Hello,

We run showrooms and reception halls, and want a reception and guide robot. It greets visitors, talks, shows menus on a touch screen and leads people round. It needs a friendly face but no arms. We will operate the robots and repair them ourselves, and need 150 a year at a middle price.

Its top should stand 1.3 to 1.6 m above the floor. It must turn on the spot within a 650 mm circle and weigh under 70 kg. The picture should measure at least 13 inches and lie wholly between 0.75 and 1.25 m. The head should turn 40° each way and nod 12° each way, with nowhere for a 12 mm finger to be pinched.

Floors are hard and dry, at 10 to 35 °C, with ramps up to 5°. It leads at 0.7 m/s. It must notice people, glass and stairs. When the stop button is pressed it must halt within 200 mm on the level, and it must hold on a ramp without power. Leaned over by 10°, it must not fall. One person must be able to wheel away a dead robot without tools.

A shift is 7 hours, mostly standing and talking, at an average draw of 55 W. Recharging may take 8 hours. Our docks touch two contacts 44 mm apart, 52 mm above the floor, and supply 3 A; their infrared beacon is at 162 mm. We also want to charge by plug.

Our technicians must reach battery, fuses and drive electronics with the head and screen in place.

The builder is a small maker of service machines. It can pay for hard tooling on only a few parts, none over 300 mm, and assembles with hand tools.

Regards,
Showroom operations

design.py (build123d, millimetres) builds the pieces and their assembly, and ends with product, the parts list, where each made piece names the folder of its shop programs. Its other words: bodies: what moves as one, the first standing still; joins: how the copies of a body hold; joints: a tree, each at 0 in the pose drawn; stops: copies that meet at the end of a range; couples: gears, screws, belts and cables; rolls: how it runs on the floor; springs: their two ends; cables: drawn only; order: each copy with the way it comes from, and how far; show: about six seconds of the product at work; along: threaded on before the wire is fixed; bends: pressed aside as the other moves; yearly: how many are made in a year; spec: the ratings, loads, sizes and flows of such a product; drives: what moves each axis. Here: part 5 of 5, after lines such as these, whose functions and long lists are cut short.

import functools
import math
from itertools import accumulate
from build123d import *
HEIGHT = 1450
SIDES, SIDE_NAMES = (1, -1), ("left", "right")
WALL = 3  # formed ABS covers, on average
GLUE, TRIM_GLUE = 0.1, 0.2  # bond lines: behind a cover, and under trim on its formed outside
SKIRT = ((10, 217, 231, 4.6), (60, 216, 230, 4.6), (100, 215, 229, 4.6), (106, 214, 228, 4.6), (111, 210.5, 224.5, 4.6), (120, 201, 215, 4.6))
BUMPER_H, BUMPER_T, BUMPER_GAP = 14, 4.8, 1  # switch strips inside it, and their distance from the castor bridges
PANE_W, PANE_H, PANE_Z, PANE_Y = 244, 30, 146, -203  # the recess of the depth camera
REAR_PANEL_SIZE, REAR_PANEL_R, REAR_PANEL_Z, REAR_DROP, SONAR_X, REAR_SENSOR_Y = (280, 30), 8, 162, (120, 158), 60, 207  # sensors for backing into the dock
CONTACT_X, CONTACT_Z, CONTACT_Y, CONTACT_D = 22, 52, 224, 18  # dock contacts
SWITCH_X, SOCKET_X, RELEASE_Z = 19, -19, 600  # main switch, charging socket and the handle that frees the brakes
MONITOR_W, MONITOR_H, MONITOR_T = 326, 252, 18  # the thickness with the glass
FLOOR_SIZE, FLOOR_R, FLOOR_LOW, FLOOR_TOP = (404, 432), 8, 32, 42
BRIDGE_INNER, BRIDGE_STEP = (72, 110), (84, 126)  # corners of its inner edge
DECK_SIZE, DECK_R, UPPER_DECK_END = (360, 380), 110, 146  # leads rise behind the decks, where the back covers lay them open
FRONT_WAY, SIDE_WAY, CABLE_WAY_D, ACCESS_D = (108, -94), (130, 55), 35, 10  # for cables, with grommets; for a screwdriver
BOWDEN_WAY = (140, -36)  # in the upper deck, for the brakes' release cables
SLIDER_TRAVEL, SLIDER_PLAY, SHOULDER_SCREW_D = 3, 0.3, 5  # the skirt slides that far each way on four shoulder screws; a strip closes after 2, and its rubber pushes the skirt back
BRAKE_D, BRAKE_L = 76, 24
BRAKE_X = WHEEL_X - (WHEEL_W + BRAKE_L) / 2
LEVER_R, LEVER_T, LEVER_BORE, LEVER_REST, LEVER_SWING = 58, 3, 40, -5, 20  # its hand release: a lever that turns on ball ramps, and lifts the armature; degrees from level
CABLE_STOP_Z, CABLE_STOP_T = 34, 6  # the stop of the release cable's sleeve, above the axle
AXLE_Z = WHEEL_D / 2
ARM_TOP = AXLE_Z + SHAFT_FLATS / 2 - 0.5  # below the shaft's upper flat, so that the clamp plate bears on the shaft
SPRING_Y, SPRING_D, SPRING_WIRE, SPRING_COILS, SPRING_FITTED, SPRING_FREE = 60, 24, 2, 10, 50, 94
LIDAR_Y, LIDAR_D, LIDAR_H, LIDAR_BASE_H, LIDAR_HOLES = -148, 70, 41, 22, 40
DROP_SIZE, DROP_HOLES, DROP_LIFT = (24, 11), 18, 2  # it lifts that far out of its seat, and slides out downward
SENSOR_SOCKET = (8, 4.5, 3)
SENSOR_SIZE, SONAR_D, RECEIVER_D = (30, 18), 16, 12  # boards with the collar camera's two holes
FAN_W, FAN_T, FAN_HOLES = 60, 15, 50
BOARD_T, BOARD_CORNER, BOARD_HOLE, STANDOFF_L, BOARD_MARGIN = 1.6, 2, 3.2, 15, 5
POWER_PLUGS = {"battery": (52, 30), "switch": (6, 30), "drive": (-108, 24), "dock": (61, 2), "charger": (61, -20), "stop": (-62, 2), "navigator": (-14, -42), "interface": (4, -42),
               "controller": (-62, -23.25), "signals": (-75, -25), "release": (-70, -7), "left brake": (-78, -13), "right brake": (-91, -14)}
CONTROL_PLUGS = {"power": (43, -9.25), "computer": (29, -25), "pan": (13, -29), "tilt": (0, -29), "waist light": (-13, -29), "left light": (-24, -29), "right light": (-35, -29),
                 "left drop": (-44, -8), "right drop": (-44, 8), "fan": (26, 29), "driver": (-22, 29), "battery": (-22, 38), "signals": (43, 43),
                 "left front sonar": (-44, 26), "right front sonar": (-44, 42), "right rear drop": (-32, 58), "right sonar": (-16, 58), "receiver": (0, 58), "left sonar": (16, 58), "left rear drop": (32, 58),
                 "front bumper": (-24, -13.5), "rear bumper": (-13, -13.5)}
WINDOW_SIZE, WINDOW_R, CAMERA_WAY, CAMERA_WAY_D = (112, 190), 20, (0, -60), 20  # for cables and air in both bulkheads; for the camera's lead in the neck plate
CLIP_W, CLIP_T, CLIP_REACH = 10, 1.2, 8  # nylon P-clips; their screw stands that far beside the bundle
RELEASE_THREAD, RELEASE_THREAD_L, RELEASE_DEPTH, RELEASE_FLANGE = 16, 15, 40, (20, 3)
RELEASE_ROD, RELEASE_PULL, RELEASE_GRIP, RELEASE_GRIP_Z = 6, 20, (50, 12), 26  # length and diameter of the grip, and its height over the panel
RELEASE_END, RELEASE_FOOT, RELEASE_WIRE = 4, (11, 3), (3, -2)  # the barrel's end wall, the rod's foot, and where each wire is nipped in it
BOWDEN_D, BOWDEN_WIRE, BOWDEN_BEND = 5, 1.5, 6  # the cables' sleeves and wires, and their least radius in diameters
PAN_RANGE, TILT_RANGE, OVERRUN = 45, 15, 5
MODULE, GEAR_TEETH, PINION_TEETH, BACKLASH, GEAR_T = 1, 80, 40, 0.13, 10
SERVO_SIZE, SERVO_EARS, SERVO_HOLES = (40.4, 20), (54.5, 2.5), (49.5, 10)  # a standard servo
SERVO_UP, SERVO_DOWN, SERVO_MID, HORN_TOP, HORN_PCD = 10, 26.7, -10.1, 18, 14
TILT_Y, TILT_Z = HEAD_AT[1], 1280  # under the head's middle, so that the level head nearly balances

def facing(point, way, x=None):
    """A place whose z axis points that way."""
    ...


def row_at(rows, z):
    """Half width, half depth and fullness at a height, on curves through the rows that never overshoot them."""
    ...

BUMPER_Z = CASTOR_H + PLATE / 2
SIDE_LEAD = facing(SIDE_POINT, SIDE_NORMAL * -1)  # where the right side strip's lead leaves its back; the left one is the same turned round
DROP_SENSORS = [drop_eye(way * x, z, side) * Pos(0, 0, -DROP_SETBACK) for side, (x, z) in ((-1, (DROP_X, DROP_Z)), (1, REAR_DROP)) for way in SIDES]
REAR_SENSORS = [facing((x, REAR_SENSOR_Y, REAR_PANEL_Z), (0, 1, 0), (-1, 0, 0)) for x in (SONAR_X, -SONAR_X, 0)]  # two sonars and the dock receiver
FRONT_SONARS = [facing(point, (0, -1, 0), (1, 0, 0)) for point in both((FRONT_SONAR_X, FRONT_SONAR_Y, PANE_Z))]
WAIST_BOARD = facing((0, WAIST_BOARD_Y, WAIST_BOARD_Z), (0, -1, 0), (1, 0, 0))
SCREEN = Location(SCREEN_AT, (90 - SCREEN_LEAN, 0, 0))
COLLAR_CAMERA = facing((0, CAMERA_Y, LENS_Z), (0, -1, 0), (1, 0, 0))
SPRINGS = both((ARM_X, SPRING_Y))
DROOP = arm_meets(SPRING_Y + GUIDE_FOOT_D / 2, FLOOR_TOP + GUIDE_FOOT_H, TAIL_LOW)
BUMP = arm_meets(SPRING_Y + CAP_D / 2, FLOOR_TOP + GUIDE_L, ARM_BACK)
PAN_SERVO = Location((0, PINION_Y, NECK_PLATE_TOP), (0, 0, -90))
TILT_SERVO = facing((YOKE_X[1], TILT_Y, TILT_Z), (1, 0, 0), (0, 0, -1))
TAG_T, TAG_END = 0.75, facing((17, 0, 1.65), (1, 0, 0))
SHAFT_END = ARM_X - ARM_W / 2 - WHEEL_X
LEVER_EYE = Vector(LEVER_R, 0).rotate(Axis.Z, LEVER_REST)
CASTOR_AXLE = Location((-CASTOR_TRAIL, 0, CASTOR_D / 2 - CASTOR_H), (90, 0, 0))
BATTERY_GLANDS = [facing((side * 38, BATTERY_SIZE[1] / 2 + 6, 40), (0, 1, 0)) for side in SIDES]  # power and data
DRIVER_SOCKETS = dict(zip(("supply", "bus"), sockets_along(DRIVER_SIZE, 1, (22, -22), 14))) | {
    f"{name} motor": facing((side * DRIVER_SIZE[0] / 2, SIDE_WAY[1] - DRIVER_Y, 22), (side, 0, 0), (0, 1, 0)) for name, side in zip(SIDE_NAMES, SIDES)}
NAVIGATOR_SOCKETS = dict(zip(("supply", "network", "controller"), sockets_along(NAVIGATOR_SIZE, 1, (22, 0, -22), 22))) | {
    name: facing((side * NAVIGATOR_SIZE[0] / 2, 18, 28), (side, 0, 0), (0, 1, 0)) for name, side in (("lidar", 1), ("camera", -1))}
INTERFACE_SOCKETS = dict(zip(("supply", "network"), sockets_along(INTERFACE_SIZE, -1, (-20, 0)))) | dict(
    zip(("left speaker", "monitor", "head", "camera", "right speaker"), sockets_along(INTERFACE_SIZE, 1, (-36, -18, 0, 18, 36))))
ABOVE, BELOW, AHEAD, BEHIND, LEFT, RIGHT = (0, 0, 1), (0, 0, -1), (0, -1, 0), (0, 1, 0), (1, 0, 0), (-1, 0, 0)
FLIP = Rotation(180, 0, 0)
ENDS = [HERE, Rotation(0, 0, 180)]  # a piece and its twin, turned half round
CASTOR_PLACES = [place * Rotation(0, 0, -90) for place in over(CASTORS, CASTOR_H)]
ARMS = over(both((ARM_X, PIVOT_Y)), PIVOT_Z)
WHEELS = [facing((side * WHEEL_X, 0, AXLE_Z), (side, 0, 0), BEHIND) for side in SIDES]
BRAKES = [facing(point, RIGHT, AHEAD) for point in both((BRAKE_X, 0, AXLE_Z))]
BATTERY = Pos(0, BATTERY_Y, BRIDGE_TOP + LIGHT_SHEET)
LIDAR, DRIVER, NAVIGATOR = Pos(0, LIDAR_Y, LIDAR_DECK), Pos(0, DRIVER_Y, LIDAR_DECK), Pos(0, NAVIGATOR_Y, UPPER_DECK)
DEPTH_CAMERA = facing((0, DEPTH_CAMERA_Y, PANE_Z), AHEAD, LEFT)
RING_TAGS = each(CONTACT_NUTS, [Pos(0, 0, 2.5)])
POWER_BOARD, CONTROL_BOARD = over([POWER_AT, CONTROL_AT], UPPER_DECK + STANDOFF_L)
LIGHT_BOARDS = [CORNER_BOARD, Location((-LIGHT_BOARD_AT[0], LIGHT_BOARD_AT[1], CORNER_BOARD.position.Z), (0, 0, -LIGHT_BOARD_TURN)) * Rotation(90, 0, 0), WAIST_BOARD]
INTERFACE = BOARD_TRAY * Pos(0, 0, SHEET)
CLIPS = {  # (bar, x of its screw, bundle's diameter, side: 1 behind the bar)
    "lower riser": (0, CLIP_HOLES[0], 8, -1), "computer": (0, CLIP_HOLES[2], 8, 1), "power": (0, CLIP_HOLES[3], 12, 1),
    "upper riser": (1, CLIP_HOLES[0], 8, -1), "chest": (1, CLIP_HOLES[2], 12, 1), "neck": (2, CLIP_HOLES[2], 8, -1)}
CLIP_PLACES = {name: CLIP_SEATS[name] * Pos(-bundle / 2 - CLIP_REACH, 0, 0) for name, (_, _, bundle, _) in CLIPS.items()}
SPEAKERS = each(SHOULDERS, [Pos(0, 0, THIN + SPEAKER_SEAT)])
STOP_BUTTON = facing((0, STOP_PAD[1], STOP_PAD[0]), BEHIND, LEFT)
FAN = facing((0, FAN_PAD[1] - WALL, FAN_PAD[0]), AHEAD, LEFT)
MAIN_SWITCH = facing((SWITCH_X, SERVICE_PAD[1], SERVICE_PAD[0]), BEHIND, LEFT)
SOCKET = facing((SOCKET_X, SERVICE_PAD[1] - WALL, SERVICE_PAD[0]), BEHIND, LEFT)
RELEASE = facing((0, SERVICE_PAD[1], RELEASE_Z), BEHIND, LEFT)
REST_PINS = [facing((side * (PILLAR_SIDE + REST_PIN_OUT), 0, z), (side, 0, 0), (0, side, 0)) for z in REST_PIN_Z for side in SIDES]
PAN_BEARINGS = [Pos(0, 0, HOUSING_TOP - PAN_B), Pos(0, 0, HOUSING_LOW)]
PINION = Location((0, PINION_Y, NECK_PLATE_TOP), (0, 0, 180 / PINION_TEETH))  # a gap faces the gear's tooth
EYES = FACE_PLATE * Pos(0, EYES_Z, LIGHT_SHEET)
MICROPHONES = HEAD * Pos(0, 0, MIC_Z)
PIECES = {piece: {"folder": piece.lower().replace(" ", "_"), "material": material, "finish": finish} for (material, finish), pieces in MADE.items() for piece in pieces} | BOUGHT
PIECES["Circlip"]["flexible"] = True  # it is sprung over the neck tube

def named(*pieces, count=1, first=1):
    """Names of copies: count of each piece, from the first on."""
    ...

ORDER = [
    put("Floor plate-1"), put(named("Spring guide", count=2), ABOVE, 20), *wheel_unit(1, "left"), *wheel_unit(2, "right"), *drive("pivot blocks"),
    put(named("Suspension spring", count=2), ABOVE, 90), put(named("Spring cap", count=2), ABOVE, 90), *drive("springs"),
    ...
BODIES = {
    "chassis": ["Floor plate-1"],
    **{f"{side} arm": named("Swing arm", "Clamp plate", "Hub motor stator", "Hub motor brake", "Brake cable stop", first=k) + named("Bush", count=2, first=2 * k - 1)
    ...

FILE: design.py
BONDED = {  # a piece: what is glued to it
    **{f"Battery clamp-{k}": [f"Battery pad-{k}"] for k in (1, 2)},
    "Skirt-1": named("Skirt block", "Skirt slider") + named("Bumper strip", "Side strip", count=2),
    "Lower back cover-1": named("Rear sensor panel"),
    "Lower base cover-1": named("Lower fascia", "Left corner light", "Right corner light"),
    "Lower fascia-1": named("Camera window"),
    "Upper base cover-1": named("Upper fascia", "Waist ring"),
    "Upper back cover-1": named("Back waist ring"),
    "Front trunk panel-1": named("Front joint band", "Centre strip", "Waist light guide") + named("Trunk seam rail", count=2),
    "Waist light guide-1": named("Waist plate"),
    "Chest shell-1": named("Shoulder rim", "Chest seam rail", count=2),
    **{f"{base}-{k}": [f"{top}-{k}"] for base, top in (("Shoulder rim", "Shoulder cover"), ("Speaker", "Speaker gasket"), ("Ear pod", "Ear cap")) for k in (1, 2)},
    "Back trunk panel-1": named("Back joint band"),
    "Back shell-1": named("Left shoulder strip", "Right shoulder strip"),
    "Collar-1": named("Neck well"),
    "Face shell-1": named("Visor", "Crown") + named("Ear pod", count=2),
}
PRESSED = {  # a piece: what is pressed into it
    **{f"Swing arm-{k}": named("Bush", count=2, first=2 * k - 1) for k in (1, 2)},
    "Waist plate-1": named("Insert M4", count=2),  # knurled, and melted in with a hot tip
    "Pan gear-1": named("Pan stop pin"),
    **{f"Pillar-{k}": named("Rest pin", count=len(REST_PINS))[k - 1 :: 2] for k in (1, 2)},
    "Board tray-1": named("Clinch nut M4", count=4),
    **{f"{side.title()} screen arm-1": [f"Clinch nut M4-{k}"] for k, side in enumerate(SIDE_NAMES, 5)},
    "Face plate-1": named("Clinch nut M3", count=4),
    "Servo cheek-1": named("Clinch nut M3", first=5),
    "Bearing cheek-1": named("Clinch nut M3", first=6, count=3),
}


def hinge(name, on, moves, place, axis, **more):
    return {"name": name, "type": "hinge", "on": on, "moves": moves, "at": [round(part, 3) for part in place.position], "axis": list(axis), **more}


def slide(*where, **more):
    return hinge(*where, **more) | {"type": "slide"}


JOINTS = [
    *[hinge(f"{side} suspension", "chassis", f"{side} arm", place, LEFT, range=[DROOP, BUMP]) for side, place in zip(SIDE_NAMES, ARMS)],
    *[hinge(f"{side} wheel", f"{side} arm", f"{side} wheel", place, LEFT) for side, place in zip(SIDE_NAMES, WHEELS)],
    *[hinge(f"castor swivel {k}", "chassis", f"castor fork {k}", place, ABOVE) for k, place in enumerate(CASTOR_PLACES, 1)],
    *[hinge(f"castor roll {k}", f"castor fork {k}", f"castor wheel {k}", place * CASTOR_AXLE, LEFT) for k, place in enumerate(CASTOR_PLACES, 1)],
    # The head's ranges are the controller's limits; the stop pin and the stop slot lie OVERRUN beyond them
    hinge("head pan", "chassis", "neck", PAN_BEARINGS[0], ABOVE, range=[-PAN_RANGE, PAN_RANGE]),
    hinge("pan servo", "chassis", "pinion", PINION, ABOVE),
    hinge("head tilt", "neck", "head", Pos(0, TILT_Y, TILT_Z), LEFT, range=[-TILT_RANGE, TILT_RANGE]),
    slide("brake release", "chassis", "release handle", RELEASE, BEHIND, range=[0, RELEASE_PULL], holds_by=named("Brake release body", "Brake release handle")),
    *[hinge(f"{side} brake lever", f"{side} arm", f"{side} brake lever", place, RIGHT, range=[0, LEVER_SWING]) for side, place in zip(SIDE_NAMES, BRAKES)],
    slide("bumper", "chassis", "skirt", Pos(0, 0, FLOOR_LOW), BEHIND, range=[-SLIDER_TRAVEL, SLIDER_TRAVEL], holds_by="load"),
]

# ---------------------------------------------------------------- cables

BEND = 3.6  # radius of a cable's bends, in diameters
REAR_LANE = DECK_SIZE[1] / 2 + 8  # leads rise here, between the lidar deck and the back cover


def cable(d, start, corners_on_the_way, end, bodies=(), finish="black rubber", bend=BEND):
    """A cable from plug to plug in straight runs and round bends. start, end: (place with z out of the plug, length of the straight run there).
    bodies: those that carry its first corners, from the start on; the chassis carries the rest."""
    (first, lead_in), (last, lead_out) = start, end
    points = [first.position, (first * Pos(0, 0, lead_in)).position, *map(Vector, corners_on_the_way), (last * Pos(0, 0, lead_out)).position, last.position]
    ways = [(b - a).normalized() for a, b in zip(points, points[1:])]
    carriers = [*bodies[:1], *bodies] + ["chassis"] * len(points)
    through = [(carriers[0], points[0], ways[0])]
    for body, corner, before, after in zip(carriers[1:], points[1:], ways, ways[1:]):
        reach = bend * d * math.tan(math.radians(before.get_angle(after)) / 2)
        through += [(body, corner - before * reach, before), (body, corner + after * reach, after)]
    through.append((carriers[len(points) - 1], points[-1], ways[-1]))
    return {"d": d, "finish": finish, "through": [[body, [round(v, 2) for v in point], [round(v, 4) for v in way]] for body, point, way in through]}


def power(plug, run, aside=0):
    return POWER_BOARD * Pos(*POWER_PLUGS[plug], BOARD_T) * Pos(0, aside), run


def control(plug, run):
    return CONTROL_BOARD * Pos(*CONTROL_PLUGS[plug], BOARD_T), run


def socket(frame, sockets, name, run):
    return frame * sockets[name] * Pos(0, 0, 4), run


def behind(place, depth, run, x=0, y=0):
    """A lead that leaves the back of a unit."""
    return place * Pos(x, y, -depth) * FLIP, run


def way(at, heights, side=1, aside=(0, 0)):
    """An upright run through a cable way, a little off its middle."""
    return [(side * (at[0] + aside[0]), at[1] + aside[1], z) for z in heights]


def rear(x, z):
    return x, REAR_LANE, z


def clipped(name, turn, d, *heights):
    """An upright run through a clip, against its wall at an angle from +x; heights from the clip's middle."""
    bundle = CLIPS[name][2]
    middle = (CLIP_PLACES[name] * Pos(0, 0, bundle / 2 + CLIP_T)).position + Vector((bundle - d) / 2, 0).rotate(Axis.Z, turn)
    return [middle + Vector(0, 0, height) for height in heights]


def riser(turn, d, above, below):
    """Down the column, through both of the riser's clips."""
    return clipped("upper riser", turn, d, above) + clipped("lower riser", turn, d, -below)


def servo_lead(place, run):
    return place * facing((SERVO_MID + SERVO_SIZE[0] / 2, 0, 4 - SERVO_DOWN), LEFT), run


def brake_lead(side, run):
    return Pos(side * (BRAKE_X - BRAKE_L / 4), 0, AXLE_Z + BRAKE_D / 2), run


def release_cable(side, name, brake):
    """A Bowden cable: its sleeve from the brake's stop to the release's barrel, and its wire from the lever's eye to the handle's foot."""
    eye, stop = (brake * facing((LEVER_EYE.X, height, 0), (0, 1, 0)) for height in (LEVER_EYE.Y, CABLE_STOP_Z + CABLE_STOP_T))
    barrel, foot = (behind(RELEASE, depth, 32, side * RELEASE_WIRE[0], RELEASE_WIRE[1]) for depth in (RELEASE_DEPTH, RELEASE_DEPTH - RELEASE_END))
    route = [*way(BOWDEN_WAY, (175, 325), side), (side * 100, 46, 352), (side * 5, 66, 374)]
    sleeve = cable(BOWDEN_D, (stop, 16), route, barrel, [f"{name} arm"], "grey plastic", BOWDEN_BEND)
    first, *_, last = sleeve["through"]
    ends = [[body, [round(v, 2) for v in place.position], beside[2]] for body, place, beside in ((f"{name} brake lever", eye, first), ("release handle", foot[0], last))]
    return [{"d": BOWDEN_WIRE, "finish": "steel", "through": [ends[0], *sleeve["through"], ends[1]]}, sleeve]


def sensor_lead(place, size, run):
    return behind(place, BOARD_T + SENSOR_SOCKET[2], run, y=(SENSOR_SOCKET[1] - size[1]) / 2)


def drop_lead(k, run):
    """Downward, out of the lidar's plane."""
    return DROP_SENSORS[k] * facing((0, -DROP_SIZE[1] / 2, -BOARD_T - SENSOR_SOCKET[2] / 2), AHEAD), run


def bumper_lead(end, run):
    """From the right end of the front (-1) or the rear (1) strip."""
    half_w, half_d, full = row_at(SKIRT, BUMPER_Z)
    x = half_w * (1 - (BRIDGE_STEP[1] / half_d) ** full) ** (1 / full) - WALL - GLUE - BUMPER_T / 2
    return facing((-x, end * BRIDGE_STEP[1], BUMPER_Z), (0, -end, 0)), run


# Rails
#   Battery, 22.4 V (17.5 to 25.6), 30 A: fuse F1 20 A on the power board, then the main switch. Dock contacts and charging socket feed it with 3 A, each through a 5 A diode, behind fuse F2 4 A.
#   Drive rail, 22.4 V, 13.4 A rated and 20 A for seconds: relays K1 and K2 in series, 30 A each, with 22 ohm across K2 to precharge the driver. Each coil runs through a contact
#     of its own in the stop button and a transistor of its own, K1's also through the brake release's contact. The controller reads the rail, and so finds a welded relay. The charger's plug holds both open.
#   Brakes, 22.4 V, 0.65 A, fuse F3 1.5 A: free only while K2's coil is on. Stop button, main switch, fuse or a flat battery shut them; the release handle frees them by its cables, with no power.
#   12 V, 5 A: step-down converter U2, for the navigation computer 1.3 A and, behind fuse F4 1 A, for the controller 0.15 A, relay K1 0.08 A, the fan 0.13 A and three lights 0.1 A.
#   12 V, 5 A: U3, for the interface computer with the monitor 2 A.
#   12 V, 5 A: U1 and the slow fuse F5 3 A, for the two servos, each 0.8 A rated and 2.5 A stalled, on plugs of 3 A; the stop button turns it off. 5 V and 3.3 V, 0.15 A: regulators on the controller board.
# Loads
#   Hub motors with Hall sensors and encoders: the motor driver's two channels, 15 A and 30 A peak each, by the motor cables; it takes its orders over CAN, and speeds up at 0.5 m/s2 at most.
#   Their brakes: transistor Q3 on the power board, by the brake leads. The battery's gauge: the controller's CAN bus.
#   After 10 s at rest the controller opens both relays: the robot stands on its brakes, and their coils and the driver draw nothing. The head keeps its rail.
#   Pan and tilt servos, with their encoders: the controller's timer outputs and the servos' rail. Fan and lights: its low-side transistors.
#   Drop sensors, sonars and dock receiver: its inputs and 5 V. Bumper strips, the dock's voltage and the charger's plug: its inputs.
#   It slows for any echo within 0.6 m, and creeps the last 0.15 m at 0.1 m/s. It turns on the spot at 20 deg/s at most.
#   The interface computer keeps the monitor dimmed, at 9 W.
#   A broken lead stops the robot: a drop sensor then reads under 0.3 V or over 3 V; a bumper with its side strip reads 1 V when clear, 0 when pressed and 1.5 V or more when broken; a sonar sends no pulse.
#   Lidar, depth camera and controller: USB of the navigation computer. Monitor, speakers, collar camera, and eye display with the microphones: the interface computer.
# Each cable has a plug or tag at both ends, and a loop of 100 mm beside all that sits on a cover. The battery's leads lie open at the back, and come out with it.
# Leads that differ in their pins or volts have plugs of another series or pin count, so that none fits where it would do harm.
CABLES = [
    cable(7, (BATTERY * BATTERY_GLANDS[0], 32), [rear(38, 217), (56, 162, 320)], power("battery", 52), finish="red rubber"),
    cable(4, (BATTERY * BATTERY_GLANDS[1], 32), [rear(-39, 225), (-42, 174, 308), (-100, 122, 322)], control("battery", 50)),
    cable(7, behind(MAIN_SWITCH, 34, 28), [(SWITCH_X, 76, 505), *clipped("power", 90, 7, 28, -24), (56, 86, 362)], power("switch", 40), finish="red rubber"),
    cable(7, power("drive", 44), [(22, 172, 300)], socket(DRIVER, DRIVER_SOCKETS, "supply", 29), finish="red rubber"),

    cable(3, (RING_TAGS[0] * TAG_END, 9), [rear(CONTACT_X, 112), rear(29, 180), rear(29, 220), (30, 165, 335), (100, 100, 335)], power("dock", 60, 2), ["skirt"], finish="red rubber"),
    cable(3, (RING_TAGS[1] * TAG_END, 9), [rear(-CONTACT_X, 112), (22, 192, 140), rear(24, 185), rear(24, 220), (25, 165, 340), (100, 94, 340)], power("dock", 62, -2), ["skirt"]),
    cable(5, behind(SOCKET, 12, 60), [(SOCKET_X, 63, 505), (28, 50, 497), *clipped("power", 270, 5, 38, -62)], power("charger", 40)),
    cable(3, behind(RELEASE, RELEASE_DEPTH, 20, y=4), [(10, 78, 518), *clipped("power", 195, 3, 8, -30), (22, 80, 361)], power("release", 43)),
    *[run for side, name, brake in zip(SIDES, SIDE_NAMES, BRAKES) for run in release_cable(side, name, brake)],
    cable(4, behind(STOP_BUTTON, 47, 20), [(0, 77, 990), *riser(90, 4, 100, 28), (-4, 70, 350)], power("stop", 50), finish="yellow rubber"),
    cable(4, power("navigator", 36), [(30, 30, 301)], socket(NAVIGATOR, NAVIGATOR_SOCKETS, "supply", 40)),
    cable(4, power("interface", 40), clipped("computer", 0, 4, -60, 35), socket(INTERFACE, INTERFACE_SOCKETS, "supply", 14)),
    cable(5, power("controller", 48), [], control("power", 52)),
    cable(4, power("signals", 24), [(-24, 66, 290), (-50, 95, 290)], control("signals", 24)),
    cable(4, control("computer", 36), [(-30, 30, 301)], socket(NAVIGATOR, NAVIGATOR_SOCKETS, "controller", 40)),
    cable(4, control("driver", 44), [(-60, 114, 310), (-19, 170, 300)], socket(DRIVER, DRIVER_SOCKETS, "bus", 19)),
    cable(4, socket(NAVIGATOR, NAVIGATOR_SOCKETS, "network", 60), clipped("computer", 180, 4, -60, 35), socket(INTERFACE, INTERFACE_SOCKETS, "network", 14), finish="blue rubber"),
    *[cable(6, behind(place, -SHAFT_END, 24), [(side * 75, 0, 166), *way(SIDE_WAY, (166, 218), side)], socket(DRIVER, DRIVER_SOCKETS, f"{name} motor", 40), [f"{name} arm"])
      for side, name, place in zip(SIDES, SIDE_NAMES, WHEELS)],
    cable(3, brake_lead(1, 30), [*way(FRONT_WAY, (138, 296), 1, (-2, 10)), (40, -30, 304), (36, 40, 308)], power("left brake", 36), ["left arm"]),
    cable(3, brake_lead(-1, 30), [*way(FRONT_WAY, (138, 296), -1, (-2, 10)), (-40, -30, 304), (-16, 40, 304)], power("right brake", 36), ["right arm"]),
    cable(4, (LIDAR * facing((LIDAR_D / 2, 0, 8), LEFT), 70), way(FRONT_WAY, (204,), aside=(-5, 4)), socket(NAVIGATOR, NAVIGATOR_SOCKETS, "lidar", 44)),
    cable(4, behind(DEPTH_CAMERA, 0, 24, x=-37), [(-103, -150, PANE_Z), *way(FRONT_WAY, (PANE_Z,), -1, (-5, 4))], socket(NAVIGATOR, NAVIGATOR_SOCKETS, "camera", 44)),
    cable(3, behind(LIGHT_BOARDS[0], 0, 25), [*way(FRONT_WAY, (208, 318), 1, (6, -5)), (30, -40, 320), (-45, 28, 320), (-100, 30, 318)], control("left light", 50)),
    cable(3, behind(LIGHT_BOARDS[1], 0, 25), way(FRONT_WAY, (208, 296), -1, (6, -5)), control("right light", 36)),
    cable(3, behind(WAIST_BOARD, 0, 43), [(0, -80, 335), (-45, 32, 328)], control("waist light", 62)),
    cable(3, drop_lead(0, 36), [*way(FRONT_WAY, (180, 312), 1, (0, -10)), (30, -30, 314), (-35, 30, 312), (-70, 60, 308), (-110, 69, 306)], control("left drop", 40)),
    cable(3, drop_lead(1, 36), [*way(FRONT_WAY, (180, 290), -1, (0, -10)), (-152, 60, 290)], control("right drop", 26)),
    cable(3, sensor_lead(DROP_SENSORS[2], DROP_SIZE, 14), [(100, 192, 225), (70, 174, 290), (-30, 186, 318)], control("left rear drop", 36)),
    cable(3, sensor_lead(DROP_SENSORS[3], DROP_SIZE, 14), [(-114, 190, 215), (-122, 165, 292)], control("right rear drop", 26)),
    cable(3, sensor_lead(REAR_SENSORS[0], SENSOR_SIZE, 14), [rear(SONAR_X, 200), (50, 180, 240), (-50, 185, 292)], control("left sonar", 28)),
    cable(3, sensor_lead(REAR_SENSORS[1], SENSOR_SIZE, 14), [rear(-SONAR_X, 200), (-106, 170, 292)], control("right sonar", 26)),
    cable(3, sensor_lead(REAR_SENSORS[2], SENSOR_SIZE, 14), [rear(-26, 188), rear(-26, 212), (-86, 172, 292)], control("receiver", 26)),
    cable(3, sensor_lead(FRONT_SONARS[0], SENSOR_SIZE, 30), [*way(FRONT_WAY, (150, 336), 1, (-10, -6)), (30, -60, 342), (-40, -10, 350), (-66, 32, 349)], control("left front sonar", 83)),
    cable(3, sensor_lead(FRONT_SONARS[1], SENSOR_SIZE, 20), [*way(FRONT_WAY, (128, 326), -1, (-10, -6)), (-50, -48, 332), (-58, 30, 336), (-110, 100, 336)], control("right front sonar", 70)),
    cable(3, bumper_lead(-1, 14), [(-186, -100, 100), *way(FRONT_WAY, (125, 282), -1, (10, 4)), (-148, 40, 282), (-138, 58, 282)], control("front bumper", 17), ["skirt"]),
    cable(3, bumper_lead(1, 14), [(-186, 106, 100), (-185, 106, 262), (-172, 94, 286), (-130, 92, 286)], control("rear bumper", 22), ["skirt"]),
    *[cable(2, (end * Pos(0, 0, -5) * bumper_lead(1, 0)[0], 9), [], (end * SIDE_LEAD, 11), ["skirt"] * 3) for end in ENDS],  # from each bumper strip to a side strip
    cable(3, (FAN * facing((-20, -FAN_W / 2, 8), AHEAD), 20), [(-20, 16, 865), *riser(-14, 3, 35, 62), (-50, 82, 345)], control("fan", 52)),
    cable(3, servo_lead(PAN_SERVO, 13), [(0, 37, 1075), (-24, 10, 1040), *riser(270, 3, 160, 80)], control("pan", 68)),
    cable(3, servo_lead(TILT_SERVO, 11), [(4, 3, 1259), (4, 3, 1110), (4, 3, 1065), *clipped("neck", 0, 3, 22, -30), (4, 0, 955), (-42, 4, 900), *riser(194, 3, 40, 50)],
          control("tilt", 75), ["neck"] * 3),
    cable(5, behind(EYES, 5, 30, x=-10), [(-10, -4, 1322), (-10, -4, 1275), (-3, -3, 1252), (-3, -3, 1110), (-3, -3, 1065), *clipped("neck", 180, 5, 22, -36), *clipped("chest", 85, 5, 120, -60)],
          socket(INTERFACE, INTERFACE_SOCKETS, "head", 50), ["head"] * 2 + ["neck"] * 3),
    cable(3, behind(MICROPHONES, 4, 50), [], behind(EYES, 5, 35, x=14, y=10), ["head"] * 4),
    cable(3, behind(COLLAR_CAMERA, BOARD_T, 28), [(*CAMERA_WAY, 1040), *clipped("chest", 195, 3, 60, -60)], socket(INTERFACE, INTERFACE_SOCKETS, "camera", 50)),
    cable(6, behind(SCREEN, MONITOR_T, 100, x=18), clipped("chest", 300, 6, 40, -60), socket(INTERFACE, INTERFACE_SOCKETS, "monitor", 50)),
    *[cable(3, behind(place, 34, 14), [(side * 115, 42, 975), *clipped("chest", turn, 3, 30, -40)], socket(INTERFACE, INTERFACE_SOCKETS, f"{name} speaker", 50))
      for side, name, place, turn in zip(SIDES, SIDE_NAMES, SPEAKERS, (20, 150))],
]

product = {
    "name": "Reception and guide robot",
    "yearly": 150,
    "pieces": PIECES,
    "bodies": BODIES,
    "joins": [[piece, base, kind] for kind, table in (("glue", BONDED), ("press", PRESSED)) for base, pieces in table.items() for piece in pieces],
    "joints": JOINTS,
    "stops": [{"joint": f"{side} suspension", "at": angle, "between": [f"Swing arm-{k}", f"{piece}-{k}"]}
              for k, side in enumerate(SIDE_NAMES, 1) for angle, piece in ((DROOP, "Spring guide"), (BUMP, "Spring cap"))]
    + [{"joint": "bumper", "at": way * SLIDER_TRAVEL, "between": named(piece, "Floor plate")} for way, piece in ((1, "Skirt slider"), (-1, "Skirt block"))],
    "bends": [["Bumper strip-1", "Castor bridge-2"], ["Bumper strip-2", "Castor bridge-1"]],
    "couples": [{"follows": "pan servo", "drive": "head pan", "ratio": -GEAR_TEETH / PINION_TEETH, "between": ["Pan pinion-1", "Pan gear-1"]}]
    + [{"follows": f"{side} brake lever", "drive": "brake release", "ratio": LEVER_SWING / RELEASE_PULL, "cable": True} for side in SIDE_NAMES],
    "springs": [{"copy": f"Suspension spring-{k}", "from": [f"{side} arm", [x, y, ARM_TOP]], "to": ["chassis", [x, y, ARM_TOP + SPRING_FITTED]]}
                for k, (side, (x, y)) in enumerate(zip(SIDE_NAMES, SPRINGS), 1)],
    "rolls": {"along": list(AHEAD), "wheels": [[f"{side} wheel", f"Tyre-{k}"] for k, side in enumerate(SIDE_NAMES, 1)] + [[f"castor roll {k}", f"Castor wheel-{k}"] for k in range(1, 5)]},
    "drives": [
        *[{"joint": f"{side} wheel", "by": [f"Hub motor stator-{k}", f"Hub motor rotor-{k}"], "rated": 4.5, "peak": 10, "speed": 573, "brake": True} for k, side in enumerate(SIDE_NAMES, 1)],
        {"joint": "head pan", "by": ["Servo case-1", "Servo output-1"], "rated": 2, "peak": 6, "speed": 60},
        {"joint": "head tilt", "by": ["Servo case-2", "Servo output-2"], "rated": 1, "peak": 3.2, "speed": 40},
    ],
    "cables": CABLES,
    "order": ORDER,
    "show": [
        {"move": {"roll": 500}, "seconds": 1.6},
        {"move": {"head pan": 40, "head tilt": -10}, "seconds": 1},
        {"move": {"head pan": -40}, "seconds": 1.5},
        {"move": {"head pan": 0, "head tilt": TILT_RANGE}, "seconds": 1},
        {"light": True, "seconds": 0.4},
        {"move": {"head tilt": 0, "roll": 800}, "seconds": 1.2},
    ],
    "spec": {"size": [443, 460, HEIGHT], "grams": 60000, "volts": 22.4, "watts": 55, "run_hours": 7},
}
